Hand-over note after the visit to a pump factory that wants its kitting carts moved without drivers.

They need a driverless tugger: a battery tractor that follows magnetic tape and pulls a train of pipe-rack carts. We would put it in our intralogistics catalogue and expect 150 a year.

**Work**
- Tow 500 kg on a level floor; starting the train takes 353 N at the hitch.
- Travel at 45 m/min or more. Stop the train within 1 m.
- Run an 8-hour shift at 24 V, moving three quarters of the time, then charge in place.
- Follow tape curves down to 1 m radius.

**Fit**
- Tape is 25 to 50 mm wide. RFID tags lie in the floor, 230 mm to the left of the tape.
- The first cart has a level 20 mm cross pin, 180 mm above the floor, with room for an eye 200 mm wide.
- At most 1,500 mm long without the drawbar, 800 mm wide, and 900 mm high including any lamp, because it parks under racking.
- At most 220 kg, the limit of their service lift.

**Place**
- Dry, sealed concrete, friction 0.6 or better.
- Grinding dust and cardboard fluff settle on everything and blind exposed optics.
- People walk in the same aisles: ISO 3691-4 applies.

**Service**
- One person must be able to push a dead tug aside.
- The battery must come out with a small hoist while the main bodywork stays on.
- The customer wants a smooth, closed body in yellow.

**Money**
Works cost should stay under €9,500. Tooling has to pay back at this volume.

We are an ordinary vehicle and handling-equipment builder with our own machining, fabrication, finishing and assembly. Outside suppliers cover castings, forgings, extrusions, mouldings, composites, formed plastics, gears, heat treatment, electronics and wiring.

**Design reasoning**

## How hard the wheel must push

I aim at 175 kg, but a first tally of the pieces comes to 194 kg without cables, so I size with 194.

At 2% rolling resistance, the tug and its train need (500 + 194) × 9.81 × 0.02 = 136 N to keep rolling. Starting is harder. The hitch takes 353 N, and the tug itself takes 194 × (0.196 + 0.3) = 96 N at 0.3 m/s², which makes 449 N.

At friction 0.6, that asks for 76 kg on the driven wheel. I estimate 97 kg there at rest and 86 kg while starting, which grips with about 505 N. The margin is 12%, so weight and its position matter as much as motor power.

## Three wheels, one of them driven

One front wheel drives and steers; two fixed wheels follow 700 mm behind, on a track of 540 mm. Three wheels always touch, so there is no suspension.

Two driven wheels steered by their speed difference would need a second traction motor, reducer, brake and encoder, where I need one 50 W steering motor with its gears and a slewing ring. With castors at both ends they would also need springs.

Driving the rear pair gains grip under pull, but its axle would lie 75 mm up. That is straight through the battery drawer, whose underside is at 57 mm.

Acetal pads at the front corners, 20 mm above the floor, catch the tug if it tips.

## Lead, because weight is grip

Towing draws about 215 W and standing 54 W. A shift takes (0.75 × 215 + 0.25 × 54) × 8 / 24 = 58 Ah. Two sealed lead blocks of 12 V and 75 Ah at the 5-hour rate give 80 Ah at this slower rate, of which 64 Ah may be used.

A lithium pack might save 36 kg. About 13 kg of that would come off the driven wheel and leave 430 N of grip against 431 N needed. I would be buying a dearer battery and then ballast. Lead wins on grip and on cost.

The pack rides in a drawer on telescopic slides with 556 mm of travel. The hitch plate is the drawer's front, held to the frame by four M10 screws. Fully out, the lifting eyes stand about 175 mm behind the shell, where a hoist reaches them.

## The traction drive

The wheel is 150 × 50 mm, in polyurethane. A frameless 24 V motor gives 1.25 N m at 3,000 rpm. Two planetary stages of 5.33:1 make 28.4:1, so the wheel gets 1.25 × 28.4 × 0.9 = 32 N m, or 427 N at the tread, and 64 N m at peak. Running needs a third of the rated force, and starting draws briefly on the peak. A single stage would need a motor of about 6 N m, five times as large.

Both stages share one broached ring gear, and the sun, planet and pin are each one design for both. At peak the second sun carries 64 / 5.33 = 12 N m, or 444 N at each of three planets. On 13.7 mm of shared tooth width that is about 105 MPa at the root. Suns, planets and pins are case-hardened. The first carrier floats, so the planets centre it and share the load. Two 6005 bearings carry the wheel's shaft.

## Steering without slip rings

The wheel's middle lies on the steering axis, so pulling does not turn the head. Turning the wheel on the spot takes roughly 0.6 × 950 N × 50 mm / 4 = 7 N m. The gearmotor gives 8.4 × 4 × 0.9 = 30 N m through a 20-tooth pinion and an 80-tooth gear, at 60°/s.

A crossed-roller ring of 90 × 210 × 25 mm carries the head. A push of 505 N at the floor, 0.22 m below it, tilts it with 111 N m. The ring's seat in the 12 mm bridge is milled after the frame is welded, since welding would pull it out of true.

The head turns only ±90°, so its cables can twist. Four leads and the brake's release cable rise through a 50 mm bore and loop back. A way 32 mm wide and 35 mm high over the tread lets the motor's 26 mm plug pass. The tape sensor turns with the wheel, 25 mm above the floor, on an aluminium bracket that leaves the tape's field alone.

## Seeing people through a closed nose

Laser scanners need an open slot and a clean window, and the dust rules that out. Four safety radars look through the 4 mm plastic instead. Each sees 110° across. The front pair points 35° off the heading and the corner pair 120°, so they cover both sides to 175°.

Behind the nose, a 10 mm steel beam carries a contact strip that closes the brake at once. It spans only the middle 170 mm of the nose; the rest of the front relies on radar.

A normal stop brakes at 0.6 m/s², which takes 0.83² / 1.2 = 0.57 m, or about 0.7 m with the delay. The spring brake gives 4 × 28.4 = 114 N m at the wheel, more than the tyre can hold, so a sudden closure slides the wheel. A T-handle at the back releases the brake for pushing.

## A hitch that cannot fold twice

The drawbar swings ±75° and tilts ±12° on a spherical bearing and a 20 mm drop pin. At the cart, a tube 200 mm long with a 22 mm bore pitches on the cross pin but cannot yaw. With a second yaw joint, the bar could fold sideways when the tug brakes.

## Shapes that need little tooling

The frame is laser-cut S235 plate, mostly 5 mm, with tabs that locate the pieces for welding. Brackets are bent from sheet. Round parts are turned, and gears are hobbed or broached.

The shell is 640 mm deep with 1.5° of draft. Its skin has over three times the area of its footprint, so a single vacuum draw from 4 mm sheet would average little more than 1 mm. Glass-fibre lay-up would hold its thickness but costs hours per shell. I bend one ABS strip hot for front, deck and back, and weld on two shallow formed flanks. The hatch with its nose is formed separately. The brake cover and cable guard are sintered nylon, which needs no mould.

Motors, bearings, wheels, slides, brake, sensors and controls are bought; the interface board is made to our own design.

## Building it and opening it again

The welded frame takes the rear wheels, slewing ring and stops first. The drive is built as a unit, lifted in from below and clamped by the gear's twelve M8 screws. Steering motor, radars and the wired control plate follow, then two hoops, the shell, hatch and rear cover. The loaded drawer, the battery door and the drawbar come last.

To change batteries, uncouple the train, take off the battery door, unplug the pack, undo the four hitch-plate screws and pull. Two more screws free the tray for the hoist. With the drawer out, only about 35 kg stays on the front wheel, and 35 × 700 / 676 = 36 kg on the drawer's end would lift it, so nobody should lean on the open drawer. Two acetal blocks, 60 mm wide, are screwed to the hitch plate's outer face, 20 mm above the floor like the front pads. They ride out with it and catch the tug if somebody does.

## Check against the brief

- **Towing 500 kg, 353 N start:** met by calculation, 449 N needed against 505 N of grip. The wheel load is to be weighed, and under 76 + 11 = 87 kg at rest it needs ballast; a dusty floor eats this margin first.
- **Speed:** met on the straight, 3,000 / 28.44 × π × 0.15 = 49.7 m/min against 45.
- **Stop within 1 m:** about 0.7 m; to be tested with a train.
- **24 V, 8-hour shift, charging in place:** the socket is there, but the shift isn't assured. 58 of 64 Ah leaves under a tenth on an estimated draw, and a pack aged to 80% gives only 51. The draw has to be measured with a train, and the blocks enlarged or replaced before they fall below 58 / 0.8 = 73 Ah at the shift's rate.
- **1 m curves:** the tug needs 44° of its 90° steering, and slows to 0.3 m/s beyond 30°. The carts' swing within ±75° depends on how far their fixed wheels lie behind the hitch; the buyer must tell us, and it has to be worked out, then tested.
- **Cart pin:** met; the tube is 200 mm long, as allowed, and its 22 mm bore lies 180 mm up.
- **Tape and tags:** both sensors are in place; reading is to be tested.
- **Size:** met, 1,356 of 1,500 mm long over the clevis, 700 of 800 mm wide, 807 of 900 mm high over the beacon.
- **Mass under 220 kg:** open. The tally of 194 kg leaves 26 kg for cables, bumper, lid, hand steering and any ballast or larger blocks, whose weights have to be added; then to be weighed.
- **Dust and a closed body:** not met as it stands. The shell is smooth and yellow, with no exposed safety optics. Vents at the back and the open underside let dust reach the controls; that, and the radars' view through painted ABS, are to be tested. Grinding dust can short live terminals, so a sealed lid, of plastic for the radio's sake, must close over the control plate and leave the battery's and the shell's plugs outside, within reach of the battery door; how the drives shed their heat under it has to be worked out.
- **ISO 3691-4:** not met as it stands, and still to be tested and assessed. The weak spot is the contact strip: from full speed, with the brake closed, the tug and train still slide about 0.35 m, far more than a 12 mm strip can give. A soft contact bumper across the whole front, low enough to stay out of the radars' view, must replace it, and the radars must slow the tug near people until it stops within the bumper's give. That speed, height and depth have to be worked out, the depth within the 1,500 − 1,356 = 144 mm of length still free.
- **Pushing by one person:** not met as it stands. The release is there; the force is to be tested. The wheel has no trail and no hand drive, so a way to steer it without power must be added.
- **Battery by hoist, bodywork on:** met; fully out, the tray stands about 40 mm clear of the shell, and only the battery door comes off.
- **Cost and tooling:** not costed. Lead batteries, one driven wheel, the bent shell and tabbed plate serve them. Works cost against €9,500, and tooling spread over 150 a year, have to be worked out before release.

The model that follows still lacks the bumper with its slower approach, the controls' lid and a way to steer without power. I won't release the tug without all three.

design.py (build123d, millimetres) builds the pieces and their assembly, and ends with product, the parts list, where each made piece names the folder of its shop programs. Its other words: bodies: what moves as one, the first standing still; joins: how the copies of a body hold; joints: a tree, each at 0 in the pose drawn; holds_by: the pair that keeps a setting, or hand, or load; stops: copies that meet at the end of a range; couples: gears, screws, belts and cables; rolls: how it runs on the floor; cables: drawn only; order: each copy with the way it comes from, and how far; show: about six seconds of the product at work; slack: loose by nature, but captive; along: threaded on before the wire is fixed; planet: wheels on a carrier; carries: the load of its use; yearly: how many are made in a year; spec: the ratings, loads, sizes and flows of such a product; turn: leaves its place by turning; drives: what moves each axis. Part 1 of 4:

FILE: design.py
"""Tugger AGV: a tricycle tractor with one driven, steered wheel under a formed shell. The nose points to -y."""
import functools
import math

from build123d import *


# ---- Shell and hatch
WIDTH, FRONT, REAR = 700, -577, 545  # at the skirt
SKIRT, DECK = 30, 670
R_LOW, R_HIGH = 1300, 500  # the two arcs of the front
LEAN, EDGE = 1.5, 25  # draft of the walls; radius of the edges
WALL = 4
SEAM = 22.5  # each flank is welded on this far in from its face, and the seam is dressed flush under the paint
WINDOW_X, WINDOW_Z, WINDOW_R = 221, 602, 5.5  # half width, top and corners of the hatch opening
HATCH_X, HATCH_Z = WINDOW_X - 2.5, WINDOW_Z - 1.5
NOTCH_D, NOTCH_Z = 10, WINDOW_Z - 2  # in the middle of the opening's top edge, to prise the hatch out
NOSE_STEP, NOSE_TOP = 25, 410  # the nose in rows from the skirt up: how far it stands proud, and its half width
NOSE = [(77, 140), (77, 140), (77, 140), (78, 140), (76, 138), (67, 134), (47, 126), (42, 122), (59, 130),
        (67, 134), (66, 132), (58, 124), (43, 110), (16, 88), (0, 70), (0, 70), (0, 70)]
HATCH_SCREW_X, HATCH_SCREW_Z, HATCH_PINS_Z = 204, 368, (436, 485)  # the large and the small screws; the upper small one is on the right only
SILL_X, SILL_L, SILL = 166, 104, (25, 10, 3)  # angles that guard the hatch's foot on both sides of the nose
CHEEK_SCREWS, CHEEK_Z = (236, 260, 284), 44
SLEEVE_HOLE, SLEEVE_L = 11, 4.5  # steel sleeves keep those screws from crushing the shell
WIDE_HOLE = {3: 4, 6: 7.5}  # by thread, where a cover or the tray meets welded pieces
MOUNT_LOW, MOUNT_HIGH = 243, 624  # heights of the screws in the flanks
STUB_Y, HOOP_Y = -368, (-160, 435)
BEACON_Y, BEACON_PCD, BEACON_BASE_H = 180, 110, 26
BUTTON_Y, STOP_X, RESET_X, KEY_X = 380, 240, 185, -210
STOP_COLLAR_H, RESET_COLLAR_H, BARREL_L = 21, 9, 14
PANEL_HOLE = 22.5  # IEC 60947-5-1 panel hole
ARCH_X, ARCH_Z, ARCH_R = 215, 612, 6  # opening in the back
GATE_X, GATE_Z = 256, 246  # its wider foot, which the hitch plate closes
FLANGE_T, FLANGE_GAP, FLANGE_W, FLANGE_FOOT, FLANGE_TOP = 3, 0.1, 70, 85, 615  # steel flanges behind the hatch
LEDGE_L, LEDGE_W = 330, 40  # behind its top edge
COVER_W, COVER_H, COVER_T, COVER_Z = 510, 200, 2.5, 510  # the wired panel
COVER_FOLD, COVER_RELIEF, COVER_VENTS_AT = (420, 25), 8, 70  # length and depth of its two folded edges; their reliefs; its row of vents
DOOR_H, DOOR_T, DOOR_Z = 160, 1.5, 328  # the battery door under it
VENT = (90, 6)
COVER_PITCH, DOOR_PITCH = (464, 160), (464, 110)  # of their screws
DISPLAY_AT, REAR_STOP_AT, RELEASE_AT, ISOLATOR_AT, CHARGE_AT = (0, 0), (-150, 30), (-150, -45), (150, 30), (150, -45)  # on the panel
DISPLAY_CUT, DISPLAY_PITCH, PORT_HOLE, PORT_PITCH = (120, 80), (136, 66), 40, 58

# ---- Running gear
WHEEL_D, WHEEL_W, WHEEL_HUB = 150, 50, 60
STEER_Y, WHEELBASE, TRACK, OVERHANG = -280, 700, 540, 250
AXLE_Z, AXLE_Y = WHEEL_D / 2, STEER_Y + WHEELBASE
FORK_TOP, FORK_PLATE, FORK_HOLES, FORK_LEG = 188, (110, 135), (80, 105), 76  # the usual castor plate, holes 105 x 80
HITCH_Y, HITCH_Z, HITCH_SWING, HITCH_PIN = AXLE_Y + OVERHANG, 180, 75, 20
DRAWBAR_L, DRAWBAR_W, DRAWBAR_T, DRAWBAR_EYE, DRAWBAR_TILT = 400, 40, 15, 64, 12
BALL_D, BALL_W, RACE_D, RACE_W, BALL_PLAY = 35.5, 25, 42, 16, 0.6  # ISO 12240-1 spherical plain bearing GEH 20
RACE_SEAT = RACE_D - 0.02  # it is pressed into the drawbar
DRAWBAR_CLAMPS = [(0, 100), (0, 300)]  # holes by which the bar is held on the mill
CROSS_TUBE_D, CROSS_TUBE_WALL, CROSS_TUBE_L = 32, 5, 200  # bore 22, for a level 20 mm pin across the first cart
JAW_T, JAW_W, BOSS_D, HITCH_STOP_D, HITCH_STOP_L = 8, 130, 40, 12, 68
JAW_GAP = BALL_W + BALL_PLAY + 2 * JAW_T
CLEVIS_SIZE, CLEVIS_HOLES = (186, 112), (150, 76)
PAD_X, PAD_Y, PAD_D, PAD_CLEAR, PAD_THREAD, CORNER_Z = 310, -490, 40, 20, 24, 75  # the pads clear a slope of 9%, and still land before the skirt
DRAWER_PAD, DRAWER_PAD_X, DRAWER_PAD_SCREWS, DRAWER_PAD_GRIP = (60, 25, 78), 155, (36, 66), 16  # width, depth and top of the drawer's pads; pitch and height of their screws, and what these clamp

# ---- Frame
PLATE, FLOOR_T, THICK, BRIDGE_T = 5, 6, 10, 12
FRAME_X, FRAME_LOW, FRAME_TOP = 280, 45, 315  # inner faces of the side plates; their lower and upper edge
FRONT_PLATE_Y, BULKHEAD_Y, WHEEL_BAY_Y, TAIL_Y = -543, -25, 330, 520
FRONT_PLATE_TOP, TAIL_TOP, RAIL_X, RAIL_TOP = 185, 245, 205, 118
HITCH_PLATE_X, HITCH_PLATE_Z, HITCH_SCREW_X, HITCH_SCREWS_Z = 250, (53, 240), 232, (75, 222)
SKIRT_RAIL_X, SKIRT_RAIL_Y, SKIRT_RAIL_Z, SKIRT_FOAM = 341.5, (-455, 325), (33, 63), (6, 20)
TAB, TAB_PLAY = 30, 0.4
FRONT_TABS, BULKHEAD_TABS, FLOOR_TABS, BRIDGE_TABS = (100, 155), (90, 180, 270), (40, 160, 280), (-42, 42)
BRIDGE_TOP, BRIDGE_HALF, BRIDGE_HOLE, SEAT_DEPTH = 210, 140, 160, 3
BRIDGE_CLAMPS = [(x, y) for x in (-165, 165) for y in (-105, 105)]  # holes by which it is held on the mill
CLIP_HOLES, CLIP_REACH, CLIP_LEGS = [(138, -110), (138, 20)], 13.5, 1.8
LUG_Y, LUG_W, CONTROL_MOUNT_X = (-90, 185), 40, 245
TUBE, TUBE_WALL, HOOP_FOOT, HOOP_TOP, HOOP_BOLTS, HEAD_HOLE, STUB_L = 25, 2, 208, 642, (222, 295), 14, 50
NUT_HEAD = 1.5  # head of a rivet nut
WASHER_T, PINION_WASHER_T = {4: 0.8, 5: 1, 6: 1.6}, 2  # by thread
SOUNDER_Z, NOSE_PITCH = 255, 76
RADAR_Z, RADAR_SIZE, RADAR_YAW, RADAR_VEE, RADAR_FOOT = 120, (70, 60, 28), 35, 72, 90  # each looks RADAR_YAW off the heading
FLANK_RADAR_Y, FLANK_RADAR_Z, FLANK_RADAR_YAW = -518, 135, 120  # one in each front corner looks out and back along its flank
FLANK_RADAR_FOOT, FLANK_RADAR_SEAT, RADAR_WINDOW = 11, 12, (66, 104)  # from its bracket's bend to the screws in foot and seat; its window in the side plate
BUMPER_Z, BUMPER_R, BUMPER_RIM, BUMPER_WING, BUMPER_END = 56, 92, 24, 23, 15  # the beam behind the nose: its bow, and its depth behind the hatch and behind the cheeks
SAFETY_EDGE, SAFETY_EDGE_ARC = (12, 10), 110  # depth and height of the contact strip on that bow, and the degrees that it spans
BUFFER_Z = 170  # a rubber buffer backs each hatch flange
TAG_X, TAG_Y, TAG_SIZE, TAG_T, TAG_PITCH, TAG_SPACER_T, TAG_SINK = 230, 60, 80, 14, 64, 10, 5.5

# ---- Steering
STEER_RANGE, STEER_STOP = 90, 96
SLEW_D, SLEW_OD, SLEW_B, SLEW_PCI, SLEW_PCO, SLEW_SINK = 90, 210, 25, 112, 187, 8.6  # crossed roller ring RU148
SLEW_HOLES = 12  # in each of its rings
SLEW_Z, SLEW_SEAT = BRIDGE_TOP - SEAT_DEPTH, SLEW_OD + 0.1
HUB_D, HUB_Z, HUB_THREAD, CABLE_BORE = 136, 175, 16, 50
HUB_NOTCH, LEG_PLAY = 3, 0.3  # depth of the slot for the leg and of the flat for the dog
PLUG_WAY = (32, 10)  # channel under the hub and through the leg's lintel: 35 over the tread, for the 26 mm motor plug
STEER_MODULE, GEAR_TEETH, PINION_TEETH, STEER_BACKLASH = 2, 80, 20, 0.12
PINION_X = -STEER_MODULE * (GEAR_TEETH + PINION_TEETH) / 2
GEAR_Z, PINION_Z = SLEW_Z + SLEW_B - 5, SLEW_Z + SLEW_B + 2
BRACKET_H, BRACKET_W, BRACKET_SPAN, BRACKET_HOLES = 62, 76, 180, (44, 238)
GEARMOTOR_PCD, GEARMOTOR_PILOT, GEARMOTOR_L, PINION_KEY_AT = 52, 40, 165, -20
DOG_R, DOG_W, DOG_Z = 165, 24, 183
LIMIT_R, LIMIT_LEAD, LIMIT_EAR = 155, 9, 40  # the limit sensors: from the axis, and ahead of the stop faces, which leaves 24 to the nearest steel; width of their ears
STOP_R, STOP_SIZE, STOP_PITCH = 122, (44, 20, 18), 22
LEG_X, LEG_T, LEG_R, LEG_EAR, LEG_THREAD = 30, 15, 58, 90, 14
LEG_FACE, LEG_FACE_D, LEG_WINDOW = 44, 110, (27, 141, 168)  # the gearbox's seat; half width, sill and top of the window for cables and plugs
CABLE_Z, GUARD_X, GUARD_Z, GUARD_WALL, GUARD_EAR, GUARD_COMB, GUARD_SCREW_Y, GUARD_THREAD = 161, (-26, 100), (153.5, 167.5), 3, 4, 8, 38, 9
SENSOR_SCREWS, SENSOR_Z, SENSOR_SIZE, SENSOR_PITCH, SHEET = (80, 110), 25, (165, 30, 25), 100, 3

# ---- Traction drive; stations run along its axis from the middle of the wheel
MODULE, SUN_TEETH, PLANET_TEETH, BACKLASH = 1, 18, 30, 0.06
RING_TEETH = SUN_TEETH + 2 * PLANET_TEETH
STAGE_RATIO = 1 + RING_TEETH / SUN_TEETH
PLANET_PCD = MODULE * (SUN_TEETH + PLANET_TEETH)
DRIVE_D, DRIVE_PCD, REGISTER, PILOT_D, WHEEL_PCD = 108, 94, 84, 80, 58
BRAKE_PCD, BRAKE_L, ENCODER_PITCH, COVER_PCD = 72, 36.3, 46, 98
SHAFT_AT, HOUSING_AT, SEAL_AT, OUTPUT_BEARINGS_AT, CARRIER_AT = -22, 0, 0.5, (10, 32), 44
RING_AT, MOTOR_AT, ROTOR_AT, STATOR_AT, SHIELD_AT, BRAKE_AT = 56, 120, 117.5, 138, 171, 183
STAGES_AT = (102, 66)  # faces of the first and the second planet carrier
FIRST_CARRIER_AT, ROTOR_BEARING_AT, GLAND_AT, CROSS_PIN_AT = 81.5, 124, 160.5, 4
OUTPUT_KEY_AT, CIRCLIP_AT, BRAKE_KEY_AT, BRAKE_LEAD_AT, ENCODER_LEAD_AT = 52.5, 61, 192, 213, 228
YOKE_AT, YOKE_R, YOKE_W, TRUNNION_D, TRUNNION_FOOT, RELEASE_PULL = 201, 57, 12, 6, 40, 15  # the brake's hand release
BRAKE_HUB_L = 18
ENCODER_GAP, ENCODER_L, ENCODER_D, ENCODER_SPRING = 1.5, 19.2, 38, 0.5  # from the brake to its hollow shaft, and that shaft's length; its housing; thickness of its coupling
ENCODER_FLAT, ENCODER_COLLAR = (3.5, 7), 6  # flat on the rotor shaft's end: from the axis, and long; width of the collar that sits on it
BRAKE_DOME, COVER_WALL = (50, 10), 3  # the brake cover's dome over the encoder: across and high
GASKET_BORE, GASKET_T, GASKET_SQUEEZE = 89, 1, 0.2
SLOT_W, STRIP_W, STRIP_T, STRIP_X, STRIP_SQUEEZE, STRIP_GRIP = 7, 13, 3, 49.5, 0.6, 0.5  # its two slots, and the rubber strips that close them
OUTPUT_KEY, BRAKE_KEY, PINION_KEY = (6, 16, 7.5), (4, 16, 3), (5, 16, 4)  # DIN 6885 A: width, length, floor of the seat from the axis
OUTPUT_KEYWAY, PINION_KEYWAY = (6, 13.8), (5, 9.3)  # width, and reach from the axis
TIE_HOLE, PIN_HOLE = 6.2, 6.5
GLAND_FACE, GLAND_FLAT = 52.5, 13.5  # flat for the motor's gland: from the motor's axis, and from the gland's to its shoulder
PIN_SEAT, PLANET_FLOAT, BRAKE_COVER_L, HEAD_SINK, RING_THREAD = 12, 0.2, 52, 5.2, 12
THRUST_POCKET = 6.5  # clears a sun's hardened nose all round: its floor is an end stop, and the planets centre the first carrier and its sun

# ---- Turned pieces: (diameter, up to which length) along the outside, then along the inside
OUTPUT_SHAFT = [(39.95, 9), (76, 21), (30, 32), (25.01, 66), (22.05, 83), (21, 84.3), (22.05, 87)], [(0, 81.5), (THRUST_POCKET, 87)]
BEARING_HOUSING = ([(62, 26), (PILOT_D - 0.03, 44), (DRIVE_D, 56), (REGISTER - 0.05, 58), (81.6, 60), (REGISTER - 0.05, 62)],
                   [(46.99, 8.15), (49.5, 10), (46.99, 44), (42, 46), (72, 62)])
INNER_SPACER = [(30, 10)], [(25.1, 10)]
OUTER_SPACER = [(46.9, 10)], [(42, 10)]
OUTPUT_CARRIER = [(31, 3), (66, 22)], [(22, 17), (33, 22)]
FIRST_CARRIER = [(20, 8.5), (64, 20.5)], [(12, 12.5), (0, 14), (THRUST_POCKET, 19.5), (22, 20.5)]  # it floats 0.25 each way across, and 0.5 along
SUN = [(5.98, 5.8), (8, 6.5), (MODULE * (SUN_TEETH + 2), 21.5), (11.98, 33.5)], []
PLANET = [(MODULE * (PLANET_TEETH + 2), 14)], [(11.98, 14)]
PLANET_PIN = [(PIN_HOLE + 0.025, PIN_SEAT), (8, PIN_SEAT + 14 + 2 * PLANET_FLOAT), (14, PIN_SEAT + 16 + 2 * PLANET_FLOAT)], []  # raceway 8 h6
RING_GEAR = [(DRIVE_D, 70)], [(REGISTER, 6.5), (MODULE * (RING_TEETH - 2), 63.5), (REGISTER, 70)]
MOTOR_HOUSING = ([(REGISTER - 0.05, 2), (81.6, 4), (REGISTER - 0.05, 6), (DRIVE_D, 54)], [(33, 4), (36.99, 11), (68, 18), (70.05, 54)])  # seat of the 6805: 37 M7
ROTOR_SHAFT = [(20, 6.5), (25.01, 13.5), (28, 15.5), (44, 18.5), (39.97, 40.5), (20, 53.5), (15.01, 65.5), (10.98, 83.5), (10.5, 84.6), (10.98, 103.3), (7.97, 122.5)], [(12, 13), (0, 122.5)]
ENCODER_RING = [(12, ENCODER_L - ENCODER_COLLAR), (16, ENCODER_L)], [(8, ENCODER_L)]
END_SHIELD = [(70, 3), (DRIVE_D, 12)], [(32.02, 10.6), (26.5, 12)]  # the bearing slides, against a wave washer
CARRIER_HUB = [(HUB_D, SLEW_Z - HUB_Z), (SLEW_D - 0.04, SLEW_Z - HUB_Z + 5)], [(CABLE_BORE, SLEW_Z - HUB_Z + 5)]
STEERING_GEAR = [(SLEW_D - 0.04, 5), (HUB_D, 8), (STEER_MODULE * (GEAR_TEETH + 2), 26)], [(CABLE_BORE, 26)]
PINION = [(STEER_MODULE * (PINION_TEETH + 2), 20), (30, 28)], [(20, 7), (14, 28)]
AXLE_TUBE = [(19.96, WHEEL_HUB)], [(12.5, WHEEL_HUB)]
DROP_PIN = [(HITCH_PIN - 0.08, 73), (32, 85)], []
CLIP_AT = 9.5  # cross hole of the drop pin, from its tip
TIP_PAD = [(PAD_D, CORNER_Z - PLATE - PAD_CLEAR)], []

# ---- Supply and controls
BATTERY, BATTERY_Y, POST_X, POST_Y = (170, 260, 208), 165, 55, 110
POST_D, POST_H, BOOT_D, PACK_FUSE_H = 18, 7, 26, 30
SLIDE_H, SLIDE_W, SLIDE_L, SLIDE_WEB, SLIDE_STROKE = 53, 19, 530, 2, 556
SLIDE_Y, SLIDE_Z, SLIDE_HOLES = -5, 87, (70, 200, 360, 490)  # front end and middle line of a slide; its screws, from that end
DRAWER_FRONT, DRAWER_Z, DRAWER_H, DRAWER_LIP, DRAWER_SCREW = 27, 57, 58, 25, (95, 92)
TRAY_T, TRAY_H, TRAY_X, TRAY_LIP, TIE_X, TIE_L, TRAY_SCREW = 2, 80, 198, 120, 188, 180, (161, 146)
TRAY_Z = DRAWER_Z + SHEET
BATTERY_TOP = TRAY_Z + TRAY_T + BATTERY[2]
MOUNT_D, MOUNT_H, CONTROL_T, CONTROL_X, CONTROL_Y, GLAND_H = 20, 20, 2, 270, (-130, 215), 34
CONTROL_Z = FRAME_TOP + PLATE + MOUNT_H + CONTROL_T  # upper face of the control plate
INLETS, INLET_PLUG = [(-54, 20), (-18, 12), (18, 12), (54, 12)], (5.5, 40)  # x and thread of the steering head's sockets; where their plugs begin and end
SENSOR_GROMMET_X, TAG_GLAND = 125, (255, TAG_Y)
DRIVES_AT, DRIVE_PITCH = [(-70, -5), (-170, -5)], (56, 118)
CONTACTORS_AT, CONTACTOR_PITCH = [(-175, 115), (-85, 115)], 60
RETURN_AT, BATTERY_SOCKET_AT, FUSES_AT = (-178, 188), (-58, 188), (62, 188)
BLOCK_PITCH, BLOCK_H, WAY_PITCH, WAY_H, STUD_X = 104, 22, 32, 30, 36  # of those three: screws, body, and terminals
SOCKET_AT, SOCKET_PITCH, SOCKET_H, PLUG_H = (60, 122), 76, 26, 30
BOARD_PORTS = {"supply": (30, 42), "logic": (8, 42), "commands": (30, -2), "enable": (30, -40),
               "brake": (-30, -36), "sounder": (-30, -4), "beacon": (-30, 28)}  # sockets on the interface board
BOARD_AT, BOARD_SIZE, BOARD_CORNER, BOARD_HOLES, BOARD_LIFT = (60, 15), (90, 120, 1.6), 3, (80, 110), 10
DIN_AT, DIN_L, DIN_HOLES = (185, 45), 230, (-100, 0, 100)  # EN 60715 top-hat rail 35 x 7.5
DIN_UNITS = {"PLC": (-78, 70), "Safety controller": (-6, 70), "Converter": (51, 40), "Radio": (88, 30)}  # y along the rail, width
FOOT_T = 3  # mounting feet of the electrical units
LOOP_Y, LOOP_Z = 320, 380  # front and bottom of the loops behind the rear cover; the battery pack passes under them
LOOP_CABLES = [(9, 17), (5, 7), (6, -1), (5, -17), (5, -9)]  # motor, brake, encoder, tape sensor, brake release: diameter, y in the steering axis

SLOPE = math.tan(math.radians(LEAN))
SIDES = (1, -1)
ON_FLOOR = (Align.CENTER, Align.CENTER, Align.MIN)
HANGING = (Align.CENTER, Align.CENTER, Align.MAX)
PITCH = {3: 0.5, 4: 0.7, 5: 0.8, 6: 1, 8: 1.25, 10: 1.5, 12: 1.75}  # ISO coarse threads
X, Y, Z = Vector(1, 0, 0), Vector(0, 1, 0), Vector(0, 0, 1)


# ======================================================================== geometry
def at(point, way=Z, across=None):
    """A place whose z points along way."""
    return Location(Plane(point, x_dir=across, z_dir=way))


def ring_of(pcd, count, start=0):
    return [(pcd / 2 * math.cos(a), pcd / 2 * math.sin(a)) for a in (math.radians(start + 360 * k / count) for k in range(count))]


def grid(wide, deep):
    return [(x * wide / 2, y * deep / 2) for x in SIDES for y in SIDES]


def on_arc(centre, radius, angle):
    """y, z on an arc of the front, angle above the horizontal."""
    return centre[0] - radius * math.cos(math.radians(angle)), centre[1] + radius * math.sin(math.radians(angle))


LOW_CENTRE = on_arc((FRONT, SKIRT), -R_LOW, LEAN)
KNEE = math.degrees(math.asin((DECK - R_HIGH - LOW_CENTRE[1]) / (R_LOW - R_HIGH)))  # where the two arcs meet
HIGH_CENTRE = on_arc(LOW_CENTRE, R_LOW - R_HIGH, KNEE)


def front_angle(z):
    """How far the front leans back at that height."""
    centre, radius = (LOW_CENTRE, R_LOW) if z < on_arc(LOW_CENTRE, R_LOW, KNEE)[1] else (HIGH_CENTRE, R_HIGH)
    return math.degrees(math.asin((z - centre[1]) / radius))


def front_point(angle, inset=0):
    return on_arc(LOW_CENTRE, R_LOW - inset, angle) if angle < KNEE else on_arc(HIGH_CENTRE, R_HIGH - inset, angle)


def on_front(x, z, inset=0):
    """A place on the front, facing out."""
    angle = front_angle(z)
    return at((x, *front_point(angle, inset)), (0, *on_arc((0, 0), 1, angle)), X)


def on_flank(side, y, z, inset=0):
    return at((side * (WIDTH / 2 - SLOPE * (z - SKIRT)), y, z), (side, 0, SLOPE), Y) * Pos(0, 0, -inset)


def on_back(x, z, inset=0):
    return at((x, REAR - SLOPE * (z - SKIRT), z), (0, 1, SLOPE), -X) * Pos(0, 0, -inset)


def skin(inset=0, bottom=SKIRT):
    """The solid that the shell's outside bounds, or one that lies inset within it."""
    top, lean_in = DECK - inset, inset * math.hypot(1, SLOPE)
    foot = front_point(math.degrees(math.asin((bottom - LOW_CENTRE[1]) / (R_LOW - inset))), inset)
    knee, crown = front_point(KNEE, inset), front_point(90, inset)
    back = lambda z: (REAR - lean_in - SLOPE * (z - SKIRT), z)
    wall = lambda side, z: (side * (WIDTH / 2 - lean_in - SLOPE * (z - SKIRT)), z)
    with BuildPart() as body:
        with BuildSketch(Plane.YZ):
            with BuildLine():
                RadiusArc(foot, knee, R_LOW - inset)
                RadiusArc(knee, crown, R_HIGH - inset)
                Polyline(crown, back(top), back(bottom), foot)
            make_face()
        extrude(amount=WIDTH, both=True)
        with BuildSketch(Plane.XZ):
            Polygon(wall(-1, 0), wall(1, 0), wall(1, DECK + 10), wall(-1, DECK + 10), align=None)
        extrude(amount=WIDTH, both=True, mode=Mode.INTERSECT)
        fillet([e for e in body.edges() if e.center().Z > bottom + 1 and (abs(e.center().X) > 100 or e.center().Y > 400)], EDGE - inset)
    return body.part


def hatch_face(x, z):
    """y of the hatch's outside: the front's curve, and the nose as a cubic B-spline over its rows."""
    k, t = divmod((z - SKIRT) / NOSE_STEP, 1)
    weights = ((1 - t) ** 3, 3 * t**3 - 6 * t**2 + 4, -3 * t**3 + 3 * t**2 + 3 * t + 1, t**3)
    rows = [NOSE[min(max(int(k) + i, 0), len(NOSE) - 1)] for i in (-1, 0, 1, 2)]
    proud, half = (sum(w * row[n] for w, row in zip(weights, rows)) / 6 for n in (0, 1))
    return front_point(front_angle(z))[0] - proud * (1 - min(abs(x) / half, 1) ** 2.7) ** 2.3


def hatch_section(z, half, inset):
    """Points across the hatch at height z, inset behind its outside."""
    points = []
    for x in (half * k / 16 for k in range(-16, 17)):
        u, v = x, z
        for _ in range(4):
            inward = Vector(hatch_face(u - 0.5, v) - hatch_face(u + 0.5, v), 1, hatch_face(u, v - 0.5) - hatch_face(u, v + 0.5)).normalized()
            u, v = x - inset * inward.X, z - inset * inward.Z
        points.append(Vector(x, hatch_face(u, v) + inset * inward.Y, z))
    return points


def hatch_body(half, bottom, top, outer, inner=None, back=None):
    """From inset outer to inset inner, or to the plane y = back: a loft through level sections over the nose, and the front's arc above it."""
    rims = lambda z: (hatch_section(z, half, outer), hatch_section(z, half, inner) if inner else [Vector(-half, back, z), Vector(half, back, z)])
    spline = lambda points: Edge.make_spline(points, parameters=list(range(len(points))))
    sections = [Wire([spline(a), Edge.make_line(a[-1], b[-1]), spline(b[::-1]), Edge.make_line(b[0], a[0])])
                for a, b in (rims(bottom + (NOSE_TOP - bottom) * k / 32) for k in range(33))]
    a, b = zip(*([rim[0] for rim in rims(z)] for z in (NOSE_TOP, (NOSE_TOP + top) / 2, top)))
    side = Wire([Edge.make_three_point_arc(*a), Edge.make_line(a[-1], b[-1]), Edge.make_three_point_arc(*b) if inner else Edge.make_line(b[0], b[-1]), Edge.make_line(b[0], a[0])])
    return Solid.make_loft(sections) + Solid.extrude(Face(side), X * 2 * half)


def bore(places, d, depth):
    """Plain holes, depth down from each place."""
    with Locations(*places):
        Cylinder(d / 2, depth, align=HANGING, mode=Mode.SUBTRACT)


def tapped(places, d, depth):
    """Blind threads, with the tap drill's hole three pitches deeper."""
    bore(places, d, depth)
    bore(places, d - PITCH[d], depth + 3 * PITCH[d])


def turned_outline(steps, inside=False, edge=0.5):
    """r, z along the outside or the inside of a turned piece. Free corners are chamfered, except at grooves."""
    starts = [0, *(z for _, z in steps)]
    rim = [1e3 if inside else -1e3, *(d / 2 for d, _ in steps), 1e3 if inside else -1e3]
    way = 1 if inside else -1  # toward the metal
    groove = [False, *(z - starts[k] < 2.2 and (rim[k] - rim[k + 1]) * way < 0 > (rim[k + 2] - rim[k + 1]) * way for k, (_, z) in enumerate(steps)), False]
    points = []
    for k, (d, z1) in enumerate(steps):
        r, z0 = d / 2, starts[k]
        free = [r > 0 and (rim[n] - r) * way > 1.2 * edge and not groove[n] for n in (k, k + 2)]
        points += [(r + way * edge, z0), (r, z0 + edge)] if free[0] else [(r, z0)]
        points += [(r, z1 - edge), (r + way * edge, z1)] if free[1] else [(r, z1)]
    return points


def length_of(steps):
    return steps[0][-1][1]


def half_section(outside, inside, edge=0.5):
    """The face that is revolved about z to give a turned piece."""
    hollow = turned_outline(inside or [(0, outside[-1][1])], True, edge)
    points = turned_outline(outside, False, edge) + hollow[::-1]
    return Face(Wire.make_polygon([(r, 0, z) for r, z in points]))


def gear_outline(module, teeth, backlash, tip=1.0, root=1.25, phase=0.0):
    """Each tooth as three-point arcs (root fillet, 20 degree involute, tip, and back down); the first lies phase pitches from +x."""
    pitch = module * teeth / 2
    base, r_tip, r_root = pitch * math.cos(math.radians(20)), pitch + tip * module, pitch - root * module
    involute = lambda r: math.tan(a := math.acos(min(base / r, 1))) - a
    half = lambda r: (math.pi * module / 2 - backlash) / (2 * pitch) + involute(pitch) - involute(r)
    form = max(base, r_root + 0.35 * module)
    toe = min(half(form) + 0.3 * module / r_root, 0.95 * math.pi / teeth)
    flank = [(r_root, toe), (r_root + 0.28 * (form - r_root), half(form) + 0.35 * (toe - half(form))), *((r, half(r)) for r in (form, (form + r_tip) / 2, r_tip))]
    tooth = [*((r, -a) for r, a in flank), (r_tip, 0), *flank[::-1], (r_root, math.pi / teeth)]
    turns = [2 * math.pi * (k + phase) / teeth for k in range(teeth)]
    return [(r * math.cos(a + turn), r * math.sin(a + turn)) for turn in turns for r, a in tooth]


def toothed(points, z):
    """The face within a gear's outline, at height z."""
    ring = [Vector(x, y, z) for x, y in (*points, points[0])]
    return Face(Wire([Edge.make_three_point_arc(*ring[k:k + 3]) for k in range(0, len(points), 2)]))


def tooth_gaps(module, teeth, backlash, z):
    """What the hob takes from a blank."""
    return Face(Wire.make_circle(module * (teeth / 2 + 3), Plane.XY.offset(z)), [toothed(gear_outline(module, teeth, backlash, tip=1.05), z).outer_wire()])


def rounded_corners(points, radius):
    """Points and headings along a polyline: its start, both ends of the arc in each corner, and its end."""
    points = [Vector(p) for p in points]
    legs = [b - a for a, b in zip(points, points[1:])]
    ways = [leg.normalized() for leg in legs]
    reach = [0, *(radius * math.tan(math.radians(a.get_angle(b)) / 2) for a, b in zip(ways, ways[1:])), 0]
    fit = [1, *(min(leg.length / (a + b), 1) if a + b else 1 for leg, a, b in zip(legs, reach, reach[1:])), 1]
    reach = [r * min(fit[k], fit[k + 1]) for k, r in enumerate(reach)]
    return [end for k, way in enumerate(ways) for end in ((points[k] + way * reach[k], way), (points[k + 1] - way * reach[k + 1], way))]


def bent_strip(points, t, plane):
    """Section of a sheet of thickness t along a middle line in that plane, bent at an inside radius of one thickness."""
    path, edges, ends = rounded_corners(points, 1.5 * t), [], []
    for side in SIDES:
        face = [(p + Z.cross(way) * side * t / 2, way) for p, way in path]
        for k, ((a, way), (b, _)) in enumerate(zip(face, face[1:])):
            edges.append(Edge.make_tangent_arc(a, way, b) if k % 2 else Edge.make_line(a, b))
        ends.append((face[0][0], face[-1][0]))
    return plane * Face(Wire(edges + [Edge.make_line(a, b) for a, b in zip(*ends)]))


def windows(*boxes, radius=15):
    """Rounded openings u0, u1, v0, v1 in the sketch."""
    for u0, u1, v0, v1 in boxes:
        with Locations(((u0 + u1) / 2, (v0 + v1) / 2)):
            RectangleRounded(abs(u1 - u0), abs(v1 - v0), radius, mode=Mode.SUBTRACT)


def holes(places, d):
    """Round holes in the sketch."""
    with Locations(*places):
        Circle(d / 2, mode=Mode.SUBTRACT)


def tabs(places):
    """Tabs that reach through both side plates."""
    with Locations(*[(side * FRAME_X, v) for side in SIDES for v in places]):
        Rectangle(2 * PLATE, TAB)


def mirrored(half):
    """An outline that is symmetric about u = 0, from its right half."""
    return [*half, *((-u, v) for u, v in half[::-1])]


def around(centre, offsets):
    return [(centre[0] + u, centre[1] + v) for u, v in offsets]


# ======================================================================== shell
FLANK_SCREWS = [(STUB_Y, MOUNT_LOW), (HOOP_Y[0], MOUNT_HIGH), (HOOP_Y[1], MOUNT_HIGH), (HOOP_Y[1], MOUNT_LOW)]
CHEEK_HOLES = [(side * x, CHEEK_Z) for side in SIDES for x in CHEEK_SCREWS]
BEACON_HOLES = [(x, BEACON_Y + y, DECK) for x, y in ring_of(BEACON_PCD, 3, 90)]
BACK, DOOR = on_back(0, COVER_Z), on_back(0, DOOR_Z)
COVER_NUTS = [place * Pos(u, v) for place, pitch in ((BACK, COVER_PITCH), (DOOR, DOOR_PITCH)) for u, v in grid(*pitch)]
FLANGE_INSET, FLAT_INSET = WALL + FLANGE_GAP, WALL + 0.3  # of a rolled and of a flat piece behind the curved front
PORT_SCREWS = [(u + side * PORT_PITCH / 2, v) for u, v in (ISOLATOR_AT, CHARGE_AT) for side in SIDES]
DISPLAY_SCREWS = around(DISPLAY_AT, grid(*DISPLAY_PITCH))
BUTTONS = [(x, BUTTON_Y, DECK) for x in (STOP_X, RESET_X, KEY_X)]


def hatch_screws(z, inset=0):
    return [on_front(side * HATCH_SCREW_X, z, inset) for side in SIDES]


def small_hatch_screws(inset=0):
    return [*hatch_screws(HATCH_PINS_Z[0], inset), on_front(-HATCH_SCREW_X, HATCH_PINS_Z[1], inset)]


def rear_opening():
    """x, z of the opening in the back; it runs on below the skirt."""
    with BuildSketch() as opening:
        Polygon(*mirrored([(GATE_X, 0), (GATE_X, GATE_Z), (ARCH_X, GATE_Z), (ARCH_X, ARCH_Z)]), align=None)
        fillet([v for v in opening.vertices() if v.Y > SKIRT], ARCH_R)
    return opening.sketch


@functools.cache
def hollow_skin():
    return skin() - skin(WALL, SKIRT - 5)


def make_shell():
    """Front, deck and back: one sheet, bent hot over a form, so that its wall stays whole. The two flanks close it."""
    with BuildPart() as shell:
        add(hollow_skin())
        for side in SIDES:
            split(bisect_by=Plane(on_flank(side, 0, SKIRT, SEAM)), keep=Keep.BOTTOM)
        with BuildSketch(Plane.XZ):
            RectangleRounded(2 * WINDOW_X, 2 * WINDOW_Z, WINDOW_R)
            with Locations((0, NOTCH_Z)):
                Circle(NOTCH_D / 2)
        extrude(amount=-FRONT + 10, mode=Mode.SUBTRACT)
        extrude(Plane.XZ * rear_opening(), REAR + 10, dir=Y, mode=Mode.SUBTRACT)
        bore([on_front(x, z, -1) for x, z in CHEEK_HOLES], SLEEVE_HOLE, WALL + 2)
        bore([place * Pos(0, 0, 1) for place in COVER_NUTS], 9, WALL + 2)
        bore(BEACON_HOLES, 5.5, WALL)
        bore([(0, BEACON_Y, DECK)], 12, WALL)
        bore(BUTTONS, PANEL_HOLE, WALL)
    return shell.part


def flank_seam(side):
    """A flank's origin: in its seam, at the skirt, facing out."""
    return on_flank(side, 0, SKIRT, SEAM)


def flank_holes(side):
    return [flank_seam(side).inverse() * on_flank(side, y, z) for y, z in FLANK_SCREWS]


def flank(side):
    """A shallow formed pan: the flat side with its rounded edges, which meet the seam at 4 degrees of draft and more."""
    with BuildPart() as pan:
        add(flank_seam(side).inverse() * hollow_skin())
        split(bisect_by=Plane.XY)
        split(bisect_by=Plane((0, side * SEAM * SLOPE, 0), z_dir=Y * side))  # its foot is trimmed square
        bore(flank_holes(side), WIDE_HOLE[6], WALL)
    return pan.part


def make_left_flank():
    return flank(1)


def make_right_flank():
    return flank(-1)


def make_hatch():
    with BuildPart() as hatch:
        add(hatch_body(HATCH_X, SKIRT, HATCH_Z, 0, WALL))
        bore(hatch_screws(HATCH_SCREW_Z, -2), WIDE_HOLE[6], WALL + 4)
        bore(small_hatch_screws(-2), WIDE_HOLE[3], WALL + 4)
    return hatch.part


def make_hatch_flange():
    foot, top = front_angle(FLANGE_FOOT), front_angle(FLANGE_TOP)
    with BuildPart() as flange:
        with BuildSketch(Plane.YZ):
            with BuildLine():
                for inset in (FLANGE_INSET, FLANGE_INSET + FLANGE_T):
                    RadiusArc(front_point(foot, inset), front_point(KNEE, inset), R_LOW - inset)
                    RadiusArc(front_point(KNEE, inset), front_point(top, inset), R_HIGH - inset)
                for angle in (foot, top):
                    Line(front_point(angle, FLANGE_INSET), front_point(angle, FLANGE_INSET + FLANGE_T))
            make_face()
        extrude(amount=FLANGE_W / 2, both=True)
        bore([on_front(0, HATCH_SCREW_Z)], 6.6, 10)
        bore([on_front(0, z) for z in HATCH_PINS_Z], 3, 10)
    return flange.part


def make_hatch_ledge():
    with BuildPart() as ledge:
        Box(LEDGE_L, LEDGE_W, FLANGE_T)
    return ledge.part


def make_hatch_sill():
    """Angle along x, its corner on the axis: y runs up behind the hatch, z out under its edge."""
    high, deep, t = SILL
    with BuildPart() as sill:
        with BuildSketch(Plane.YZ):
            Polygon((0, 0), (high, 0), (high, t), (t, t), (t, deep), (0, deep), align=None)
        extrude(amount=SILL_L / 2, both=True)
    return sill.part


def make_rear_cover():
    """Its upper and lower edge are folded in through the shell's opening; they carry the loads of plug, handle and buttons to the screws."""
    (long, deep), t, edge = COVER_FOLD, COVER_T, (COVER_H - COVER_T) / 2
    with BuildPart() as cover:
        with BuildSketch():
            RectangleRounded(COVER_W, COVER_H, 12)
            with Locations(*[(0, side * COVER_H / 2) for side in SIDES]):
                Rectangle(long + COVER_RELIEF, 4 * t, mode=Mode.SUBTRACT)
        extrude(amount=t)
        extrude(bent_strip([(-edge, t - deep), (-edge, t / 2), (edge, t / 2), (edge, t - deep)], t, Plane.YZ), long / 2, both=True)
        with BuildSketch():
            with Locations(*grid(long + COVER_RELIEF, COVER_H)):
                SlotCenterToCenter(4 * t, COVER_RELIEF, rotation=90)
            for places, d in ((grid(*COVER_PITCH), WIDE_HOLE[6]), ([REAR_STOP_AT, RELEASE_AT], PANEL_HOLE), ([ISOLATOR_AT, CHARGE_AT], PORT_HOLE), (PORT_SCREWS + DISPLAY_SCREWS, 4.5)):
                with Locations(*places):
                    Circle(d / 2)
            with Locations(DISPLAY_AT):
                RectangleRounded(*DISPLAY_CUT, 3)
            with Locations((0, COVER_VENTS_AT)), GridLocations(110, 1, 3, 1):
                SlotOverall(*VENT)  # warm air and charging gas leave here
        extrude(amount=t, mode=Mode.SUBTRACT)
    return cover.part


def make_battery_door():
    with BuildPart() as door:
        with BuildSketch():
            RectangleRounded(COVER_W, DOOR_H, 12)
            holes(grid(*DOOR_PITCH), WIDE_HOLE[6])
            with GridLocations(110, 14, 3, 5):
                SlotOverall(*VENT, mode=Mode.SUBTRACT)  # vents for the batteries
        extrude(amount=DOOR_T)
    return door.part


# ======================================================================== frame
FRAME_OUT = FRAME_X + PLATE
FLOOR_TOP, BRIDGE_Z, WHEEL_PLATE_TOP = FRAME_LOW + FLOOR_T, BRIDGE_TOP - BRIDGE_T, FORK_TOP + THICK
TAG_HOLES = around((TAG_X, TAG_Y), grid(TAG_PITCH, TAG_PITCH))
NOSE_HOLES = [(side * x, z) for x, z in ((RADAR_FOOT, RADAR_Z), (NOSE_PITCH / 2, SOUNDER_Z)) for side in SIDES]
HITCH_PLATE_Y, HITCH_HOLES = TAIL_Y + THICK, [(side * HITCH_SCREW_X, z) for side in SIDES for z in HITCH_SCREWS_Z]
DRAWER_HOLES = [(side * DRAWER_SCREW[0], DRAWER_SCREW[1]) for side in SIDES]
DRAWER_PAD_HOLES = [(side * DRAWER_PAD_X + u * DRAWER_PAD_SCREWS[0] / 2, DRAWER_PAD_SCREWS[1]) for side in SIDES for u in SIDES]
RAIL_HOLES = [(SLIDE_Y + y, SLIDE_Z) for y in SLIDE_HOLES]
BUFFER_HOLES = [(side * HATCH_SCREW_X, BUFFER_Z) for side in SIDES]
RADAR_APEX = RADAR_VEE * math.tan(math.radians(RADAR_YAW))
# The bracket's two outer faces; the place's x is level and its y points up
RADAR_SEATS = [Pos(side * RADAR_VEE / 2, -(SHEET + RADAR_APEX) / 2) * Rot(0, 0, side * RADAR_YAW) * at((0, -SHEET / 2, 0), -Y, X) for side in SIDES]
FLANK_SEAT = Pos(SHEET / 2, 0) * Rot(0, 0, FLANK_RADAR_YAW) * at((FLANK_RADAR_SEAT, -SHEET / 2, 0), -Y, X)  # likewise on the flank bracket
FLANK_FEET = [at((SHEET, -FLANK_RADAR_FOOT, side * NOSE_PITCH / 2), X) for side in SIDES]
FLANK_BRACKET_HOLES = [(FLANK_RADAR_Y + foot.position.Y, FLANK_RADAR_Z + foot.position.Z) for foot in FLANK_FEET]
OUTER_RING_SCREWS, INNER_RING_SCREWS = (ring_of(pcd, SLEW_HOLES, 180 / SLEW_HOLES) for pcd in (SLEW_PCO, SLEW_PCI))
BRACKET_SCREWS = around((PINION_X, 0), grid(*BRACKET_HOLES))
# Each stop block lies against the dog's flank when the wheel has turned STEER_STOP
STOP_BLOCKS = [Rot(0, 0, side * (STEER_STOP - 90)) * Pos((DOG_W + STOP_SIZE[0]) / 2, -side * STOP_R) for side in SIDES]
STOP_SCREWS = [tuple((block * Pos(u * STOP_PITCH / 2, 0)).position)[:2] for block in STOP_BLOCKS for u in SIDES]
LIMIT_SENSORS = [tuple((block * Pos(-STOP_SIZE[0] / 2 - LIMIT_LEAD, side * (STOP_R - LIMIT_R))).position)[:2] for side, block in zip(SIDES, STOP_BLOCKS)]


def make_side_plate():
    nose = FRONT_PLATE_Y - 8
    with BuildPart() as plate:
        with BuildSketch(Plane.YZ):
            Polygon((nose, FRAME_LOW), (WHEEL_BAY_Y, FRAME_LOW), (WHEEL_BAY_Y, WHEEL_PLATE_TOP), (TAIL_Y, WHEEL_PLATE_TOP), (TAIL_Y, TAIL_TOP),
                    (HOOP_Y[1] + 30, FRAME_TOP), (HOOP_Y[0] - 40, FRAME_TOP), (HOOP_Y[0] - 80, MOUNT_LOW + 32), (STUB_Y - 50, MOUNT_LOW + 32), (nose, FRONT_PLATE_TOP), align=None)
            windows((-425, -290, 80, 170), (-260, -60, 80, 170), (15, 145, 90, 275), (175, 300, 90, 275), (-125, -60, 205, 280))
            with Locations((FLANK_RADAR_Y - SHEET + RADAR_WINDOW[0] / 2, FLANK_RADAR_Z)):
                RectangleRounded(*RADAR_WINDOW, 3, mode=Mode.SUBTRACT)
            holes(FLANK_BRACKET_HOLES, 5)
            holes([(y, z) for y in HOOP_Y for z in HOOP_BOLTS], 9)
            with Locations(*[(FRONT_PLATE_Y + PLATE / 2, z) for z in FRONT_TABS], *[(BULKHEAD_Y + PLATE / 2, z) for z in BULKHEAD_TABS]):
                Rectangle(PLATE + TAB_PLAY, TAB + TAB_PLAY, mode=Mode.SUBTRACT)
            with Locations(*[(STEER_Y + y, BRIDGE_Z + BRIDGE_T / 2) for y in BRIDGE_TABS]):
                Rectangle(TAB + TAB_PLAY, BRIDGE_T + TAB_PLAY, mode=Mode.SUBTRACT)
            with Locations(*[(y, FRAME_LOW) for y in FLOOR_TABS]):
                Rectangle(TAB + TAB_PLAY, 2 * FLOOR_T, mode=Mode.SUBTRACT)
        extrude(amount=PLATE)
    return plate.part


def make_front_plate():
    with BuildPart() as plate:
        with BuildSketch(Plane.XZ):
            Polygon(*mirrored([(FRAME_X, FRAME_LOW), (FRAME_X, FRONT_PLATE_TOP), (70, FRONT_PLATE_TOP), (52, SOUNDER_Z + 30)]), align=None)
            tabs(FRONT_TABS)
            windows(*[(side * 120, side * 230, 85, 155) for side in SIDES])
            holes(NOSE_HOLES, 5)
            holes(BUFFER_HOLES, 6)
        extrude(amount=-PLATE)
    return plate.part


def make_bumper_beam():
    """Lies under the radars, close behind the nose and the hatch's foot, and leads a knock to the side plates. Its origin is on the front plate."""
    with BuildPart() as beam:
        with BuildSketch() as outline:
            Polygon(*mirrored([(FRAME_X, 0), (FRAME_X, -BUMPER_END), (WINDOW_X, -BUMPER_END), (WINDOW_X - 10, -BUMPER_WING)]), align=None)
            Circle(BUMPER_R)
            split(bisect_by=Plane.XZ)
            fillet([v for v in outline.vertices() if abs(v.X) < BUMPER_R], 20)
        extrude(amount=THICK)
        with BuildSketch() as window:
            Circle(BUMPER_R - BUMPER_RIM)
            split(bisect_by=Plane.XZ.offset(BUMPER_WING))
            fillet(window.vertices(), 8)
        extrude(amount=THICK, mode=Mode.SUBTRACT)
    return beam.part


def make_bulkhead():
    with BuildPart() as plate:
        with BuildSketch(Plane.XZ):
            Polygon(*mirrored([(FRAME_X, FRAME_LOW), (FRAME_X, FRAME_TOP - 15)]), align=None)
            tabs(BULKHEAD_TABS)
            windows((-245, -100, 90, 265), (-70, 70, 90, 265), (100, 245, 90, 265))
        extrude(amount=-PLATE)
    return plate.part


def make_floor_plate():
    with BuildPart() as plate:
        with BuildSketch():
            Polygon(*mirrored([(FRAME_X, BULKHEAD_Y + PLATE), (FRAME_X, WHEEL_BAY_Y), (RAIL_X + 2 * PLATE, WHEEL_BAY_Y), (RAIL_X + 2 * PLATE, HITCH_PLATE_Y + THICK)]), align=None)
            tabs(FLOOR_TABS)
            windows((-125, 125, 135, 290), (-125, 125, 325, 485))
            holes(TAG_HOLES, 5)
            holes([(TAG_X, TAG_Y)], 12)  # M12 x 1.5 for the gland
        extrude(amount=FLOOR_T)
    return plate.part


def make_bridge():
    with BuildPart() as bridge:
        with BuildSketch():
            Polygon(*mirrored([(160, -BRIDGE_HALF), (FRAME_X, -70), (FRAME_X, 70), (160, BRIDGE_HALF)]), align=None)
            tabs(BRIDGE_TABS)
            with Locations((LIMIT_SENSORS[0][0], 0)):
                SlotCenterToCenter(math.dist(*LIMIT_SENSORS), LIMIT_EAR, rotation=90)  # ears of the limit sensors
            windows(*[(side * 150, side * 250, -45, 45) for side in SIDES])
            holes([(0, 0)], BRIDGE_HOLE)
            holes(OUTER_RING_SCREWS, 8)
            holes(BRACKET_SCREWS, 6)
            holes(CLIP_HOLES, 5)
            holes(BRIDGE_CLAMPS, 8.5)
            holes(STOP_SCREWS, 9)
            holes(LIMIT_SENSORS, 12)  # M12 x 1
        extrude(amount=BRIDGE_T)
        bore([(0, 0, BRIDGE_T)], SLEW_SEAT, SEAT_DEPTH)  # seat of the slewing bearing, cut in the welded frame
    return bridge.part


def make_tail_post():
    """Closes a wheel bay at the back, and takes two of the hitch plate's screws."""
    with BuildPart() as post:
        with BuildSketch(Plane.XZ):
            Polygon((RAIL_X, FLOOR_TOP), (HITCH_PLATE_X, FLOOR_TOP), (HITCH_PLATE_X, FORK_TOP - 50), (FRAME_OUT + PLATE, FORK_TOP - 10), (FRAME_OUT + PLATE, TAIL_TOP), (RAIL_X, TAIL_TOP), align=None)
            holes(HITCH_HOLES[:2], 10)
        extrude(amount=THICK / 2, both=True)
    return post.part


def make_hitch_plate():
    """The front of the battery drawer: its four screws lock the drawer in, and it rides out on it with the clevis. Its side windows are the handholds."""
    with BuildPart() as plate:
        with BuildSketch(Plane.XZ):
            with Locations((0, sum(HITCH_PLATE_Z) / 2)):
                RectangleRounded(2 * HITCH_PLATE_X, HITCH_PLATE_Z[1] - HITCH_PLATE_Z[0], 10)
            windows((-75, 75, 72, 108), *[(side * 115, side * 195, 80, 200) for side in SIDES])
            holes(around((0, HITCH_Z), grid(*CLEVIS_HOLES)), 13.5)
            holes(HITCH_HOLES, 11)
            holes(DRAWER_HOLES, 8)
            holes(DRAWER_PAD_HOLES, 8)
        extrude(amount=-THICK)
    return plate.part


def make_skirt_rail():
    """Backs the foot of a flank. Its origin is on the side plate, at floor height."""
    (low, high), reach = SKIRT_RAIL_Z, SKIRT_RAIL_X - FRAME_OUT - SHEET / 2
    with BuildPart() as rail:
        extrude(bent_strip([(0, high - SHEET / 2), (reach, high - SHEET / 2), (reach, low)], SHEET, Plane.XZ), (SKIRT_RAIL_Y[1] - SKIRT_RAIL_Y[0]) / 2, both=True)
    return rail.part

def make_radar_bracket():
    """A vee on two feet; its origin is on the front plate, between the radars."""
    foot, half = -SHEET / 2, NOSE_PITCH / 2 + 10
    with BuildPart() as bracket:
        extrude(bent_strip([(-RADAR_FOOT - 14, foot), (-RADAR_VEE, foot), (0, foot - RADAR_APEX), (RADAR_VEE, foot), (RADAR_FOOT + 14, foot)], SHEET, Plane.XY), half, both=True)
        bore([at((side * RADAR_FOOT, 0, 0), Y) for side in SIDES], 5.5, SHEET)
        bore([seat * Pos(0, side * NOSE_PITCH / 2) for seat in RADAR_SEATS for side in SIDES], 5, SHEET)
    return bracket.part


def make_flank_bracket():
    """Its origin is on the side plate, at the bend; the radar's seat turns in through the plate's window."""
    middle, end = SHEET / 2, (FLANK_SEAT * Pos(14, 0, -SHEET / 2)).position
    with BuildPart() as bracket:
        extrude(bent_strip([(middle, -FLANK_RADAR_FOOT - 8), (middle, 0), (end.X, end.Y)], SHEET, Plane.XY), NOSE_PITCH / 2 + 10, both=True)
        bore(FLANK_FEET, 5.5, SHEET)
        bore([FLANK_SEAT * Pos(0, side * NOSE_PITCH / 2) for side in SIDES], 5, SHEET)
    return bracket.part


def make_tray_rail():
    """Stands on the floor plate from bulkhead to tail post. It carries a slide of the battery drawer, and at the back a wheel plate."""
    front = BULKHEAD_Y + PLATE
    with BuildPart() as rail:
        with BuildSketch(Plane.YZ):
            Polygon((front, FLOOR_TOP), (TAIL_Y, FLOOR_TOP), (TAIL_Y, FORK_TOP), (WHEEL_BAY_Y, FORK_TOP), (WHEEL_BAY_Y - 40, RAIL_TOP), (front, RAIL_TOP), align=None)
            windows((WHEEL_BAY_Y + 35, TAIL_Y - 35, RAIL_TOP, FORK_TOP - 30))
            with Locations((TAG_Y, FLOOR_TOP)):
                SlotOverall(TAG_SIZE + 20, 14, mode=Mode.SUBTRACT)  # keeps the weld off the tag reader's threads
            holes(RAIL_HOLES, 6)
        extrude(amount=PLATE)
    return rail.part


def make_wheel_plate():
    with BuildPart() as plate:
        with BuildSketch():
            with Locations((RAIL_X - TRACK / 2, WHEEL_BAY_Y - AXLE_Y)):
                Rectangle(TRACK / 2 - RAIL_X + FORK_PLATE[0] / 2, TAIL_Y - WHEEL_BAY_Y, align=Align.MIN)
            holes(grid(*FORK_HOLES), 10)
        extrude(amount=THICK / 2, both=True)
    return plate.part


def make_mount_lug():
    """Its origin is under a mount of the control plate; x points to the side plate."""
    reach = FRAME_OUT - CONTROL_MOUNT_X
    with BuildPart() as lug:
        with BuildSketch():
            Circle(LUG_W / 2)
            Polygon((0, -LUG_W / 2), (reach, -LUG_W / 2 - 10), (reach, LUG_W / 2 + 10), (0, LUG_W / 2), align=None)
            holes([(0, 0)], WIDE_HOLE[6])
        extrude(amount=PLATE)
    return lug.part


def make_corner_bracket_left():
    """Carries a cheek and an anti-tip pad. Its upright flange lies against the inside of the shell."""
    cheek = on_front(0, CHEEK_Z, FLAT_INSET + PLATE / 2)
    up, middle = cheek.y_axis.direction, CORNER_Z - PLATE / 2
    low, knee = cheek.position - up * 12, cheek.position + up * ((middle - cheek.position.Z) / up.Z)
    inner, outer = CHEEK_SCREWS[0] - 13, CHEEK_SCREWS[-1] + 13
    with BuildPart() as bracket:
        extrude(bent_strip([(low.Y, low.Z), (knee.Y, knee.Z), (FRONT_PLATE_Y - 9, middle)], PLATE, Plane.YZ.offset(inner)), outer - inner, dir=X)
        with BuildSketch(Plane.XY.offset(CORNER_Z - PLATE)):
            Polygon((inner, FRONT_PLATE_Y - 9), (outer, FRONT_PLATE_Y - 9), (PAD_X + 22, FRONT_PLATE_Y + 20), (PAD_X + 22, PAD_Y + 25), (FRAME_OUT, PAD_Y + 25),
                    (FRAME_OUT, FRONT_PLATE_Y - 8), (FRAME_X - PLATE, FRONT_PLATE_Y - 8), (FRAME_X - PLATE, FRONT_PLATE_Y), (inner, FRONT_PLATE_Y), align=None)
            holes([(PAD_X, PAD_Y)], 9)
        extrude(amount=PLATE)
        bore([on_front(x, CHEEK_Z) for x in CHEEK_SCREWS], 9, WALL + PLATE + 1)
    return bracket.part


def make_corner_bracket_right():
    return mirror(make_corner_bracket_left(), Plane.YZ)


def square_tube(length):
    """Square tube along z from 0."""
    with BuildPart() as tube:
        with BuildSketch():
            RectangleRounded(TUBE, TUBE, TUBE_WALL + 1)
            RectangleRounded(TUBE - 2 * TUBE_WALL, TUBE - 2 * TUBE_WALL, 1, mode=Mode.SUBTRACT)
        extrude(amount=length)
    return tube.part


def make_mount_stub():
    with BuildPart() as stub:
        add(square_tube(STUB_L))
        bore([at((TUBE / 2, 0, STUB_L / 2), X)], 9, TUBE / 2)
    return stub.part


def make_hoop_post():
    length = HOOP_TOP - HOOP_FOOT
    with BuildPart() as post:
        add(square_tube(length))
        split(bisect_by=Plane((0, 0, length - TUBE / 2), z_dir=(1, 0, -1)))
        bore([at((TUBE / 2, 0, z - HOOP_FOOT), X) for z in HOOP_BOLTS], 9, TUBE)
        bore([at((TUBE / 2, 0, z - HOOP_FOOT), X) for z in HOOP_BOLTS], HEAD_HOLE, TUBE_WALL + 1)  # the heads pass, and clamp the far wall
        bore([at((TUBE / 2, 0, z - HOOP_FOOT), X) for z in (MOUNT_LOW, MOUNT_HIGH)], 9, TUBE_WALL + 1)
    return post.part


def make_hoop_beam():
    length = 2 * (FRAME_OUT + TUBE)
    with BuildPart() as beam:
        add(square_tube(length))
        split(bisect_by=Plane((0, 0, TUBE / 2), z_dir=(1, 0, 1)))
        split(bisect_by=Plane((0, 0, length - TUBE / 2), z_dir=(1, 0, -1)))
    return beam.part


def make_tip_pad():
    with BuildPart() as pad:
        revolve(half_section(*TIP_PAD, edge=3), Axis.Z)
        tapped([(0, 0, length_of(TIP_PAD))], 8, PAD_THREAD)
    return pad.part


# ======================================================================== rear wheels and hitch
CLEVIS_Y = HITCH_PLATE_Y + THICK
# The stop bars touch the drawbar's flanks at the ends of its swing
HITCH_STOPS = [tuple((Rot(0, 0, side * HITCH_SWING) * Pos(-side * (DRAWBAR_W + HITCH_STOP_D) / 2, 45)).position)[:2] for side in SIDES]


def make_fork_plate():
    with BuildPart() as plate:
        with BuildSketch():
            RectangleRounded(*FORK_PLATE, 10)
            holes(grid(*FORK_HOLES), 11)
        extrude(amount=PLATE)
    return plate.part


def make_fork_leg():
    """Its origin is on the axle; y points up."""
    top, end = FORK_TOP - PLATE - AXLE_Z, 24
    with BuildPart() as leg:
        with BuildSketch() as outline:
            Polygon(*mirrored([(end, -end), (FORK_LEG / 2, top)]), align=None)
            fillet(outline.vertices().group_by(Axis.Y)[0], 15)
            holes([(0, 0)], 12.5)
        extrude(amount=PLATE)
    return leg.part


def make_axle_tube():
    with BuildPart() as tube:
        revolve(half_section(*AXLE_TUBE), Axis.Z)
    return tube.part


def make_drawer_pad():
    """Catches the tug if somebody leans on the open drawer. Its origin is on the hitch plate's outer face, at floor height; its foot stands clear of the floor plate's end."""
    (wide, deep, top), low, edge, clear = DRAWER_PAD, PAD_CLEAR, HITCH_PLATE_Z[0], 2
    with BuildPart() as pad:
        with BuildSketch(Plane.YZ):
            Polygon((clear + 5, low), (deep - 5, low), (deep, low + 5), (deep, top), (0, top), (0, edge), (clear, edge), (clear, low + 5), align=None)
        extrude(amount=wide / 2, both=True)
        places = [at((side * DRAWER_PAD_SCREWS[0] / 2, deep, DRAWER_PAD_SCREWS[1]), Y) for side in SIDES]
        bore(places, 9, deep)
        bore(places, 14, deep - DRAWER_PAD_GRIP)
    return pad.part


def make_clevis_plate():
    with BuildPart() as plate:
        with BuildSketch():
            RectangleRounded(*CLEVIS_SIZE, 10)
            holes(grid(*CLEVIS_HOLES), 13.5)
        extrude(amount=THICK)
    return plate.part


def make_clevis_jaw():
    """Its origin is on the hitch axis."""
    root = CLEVIS_Y + THICK - HITCH_Y
    with BuildPart() as jaw:
        with BuildSketch() as outline:
            Polygon(*mirrored([(JAW_W / 2 - 15, root), (JAW_W / 2 + 3, -5), (22, 32)]), align=None)
            fillet([v for v in outline.vertices() if v.Y > root + 1], 15)
            holes([(0, 0)], HITCH_PIN)
            holes(HITCH_STOPS, HITCH_STOP_D + 0.3)
            windows((-25, 25, root + 25, -45), radius=12)
        extrude(amount=JAW_T)
    return jaw.part


def make_jaw_boss():
    """Holds the drawbar's ball off the jaw, so that the bar has room to tilt."""
    with BuildPart() as boss:
        with BuildSketch():
            Circle(BOSS_D / 2)
            holes([(0, 0)], HITCH_PIN)
        extrude(amount=JAW_T)
    return boss.part


def make_hitch_stop():
    with BuildPart() as stop:
        Cylinder(HITCH_STOP_D / 2, HITCH_STOP_L)
    return stop.part


def make_drawbar():
    with BuildPart() as bar:
        with BuildSketch():
            Rectangle(DRAWBAR_W, DRAWBAR_L - CROSS_TUBE_D / 2, align=(Align.CENTER, Align.MIN))
            Circle(DRAWBAR_EYE / 2)
            holes([(0, 0)], RACE_SEAT)
            holes(DRAWBAR_CLAMPS, 8.5)
        extrude(amount=DRAWBAR_T)
        chamfer(bar.edges().filter_by(GeomType.CIRCLE).filter_by(lambda e: math.isclose(e.radius, RACE_SEAT / 2)).sort_by(Axis.Z)[-1], 0.5)
    return bar.part
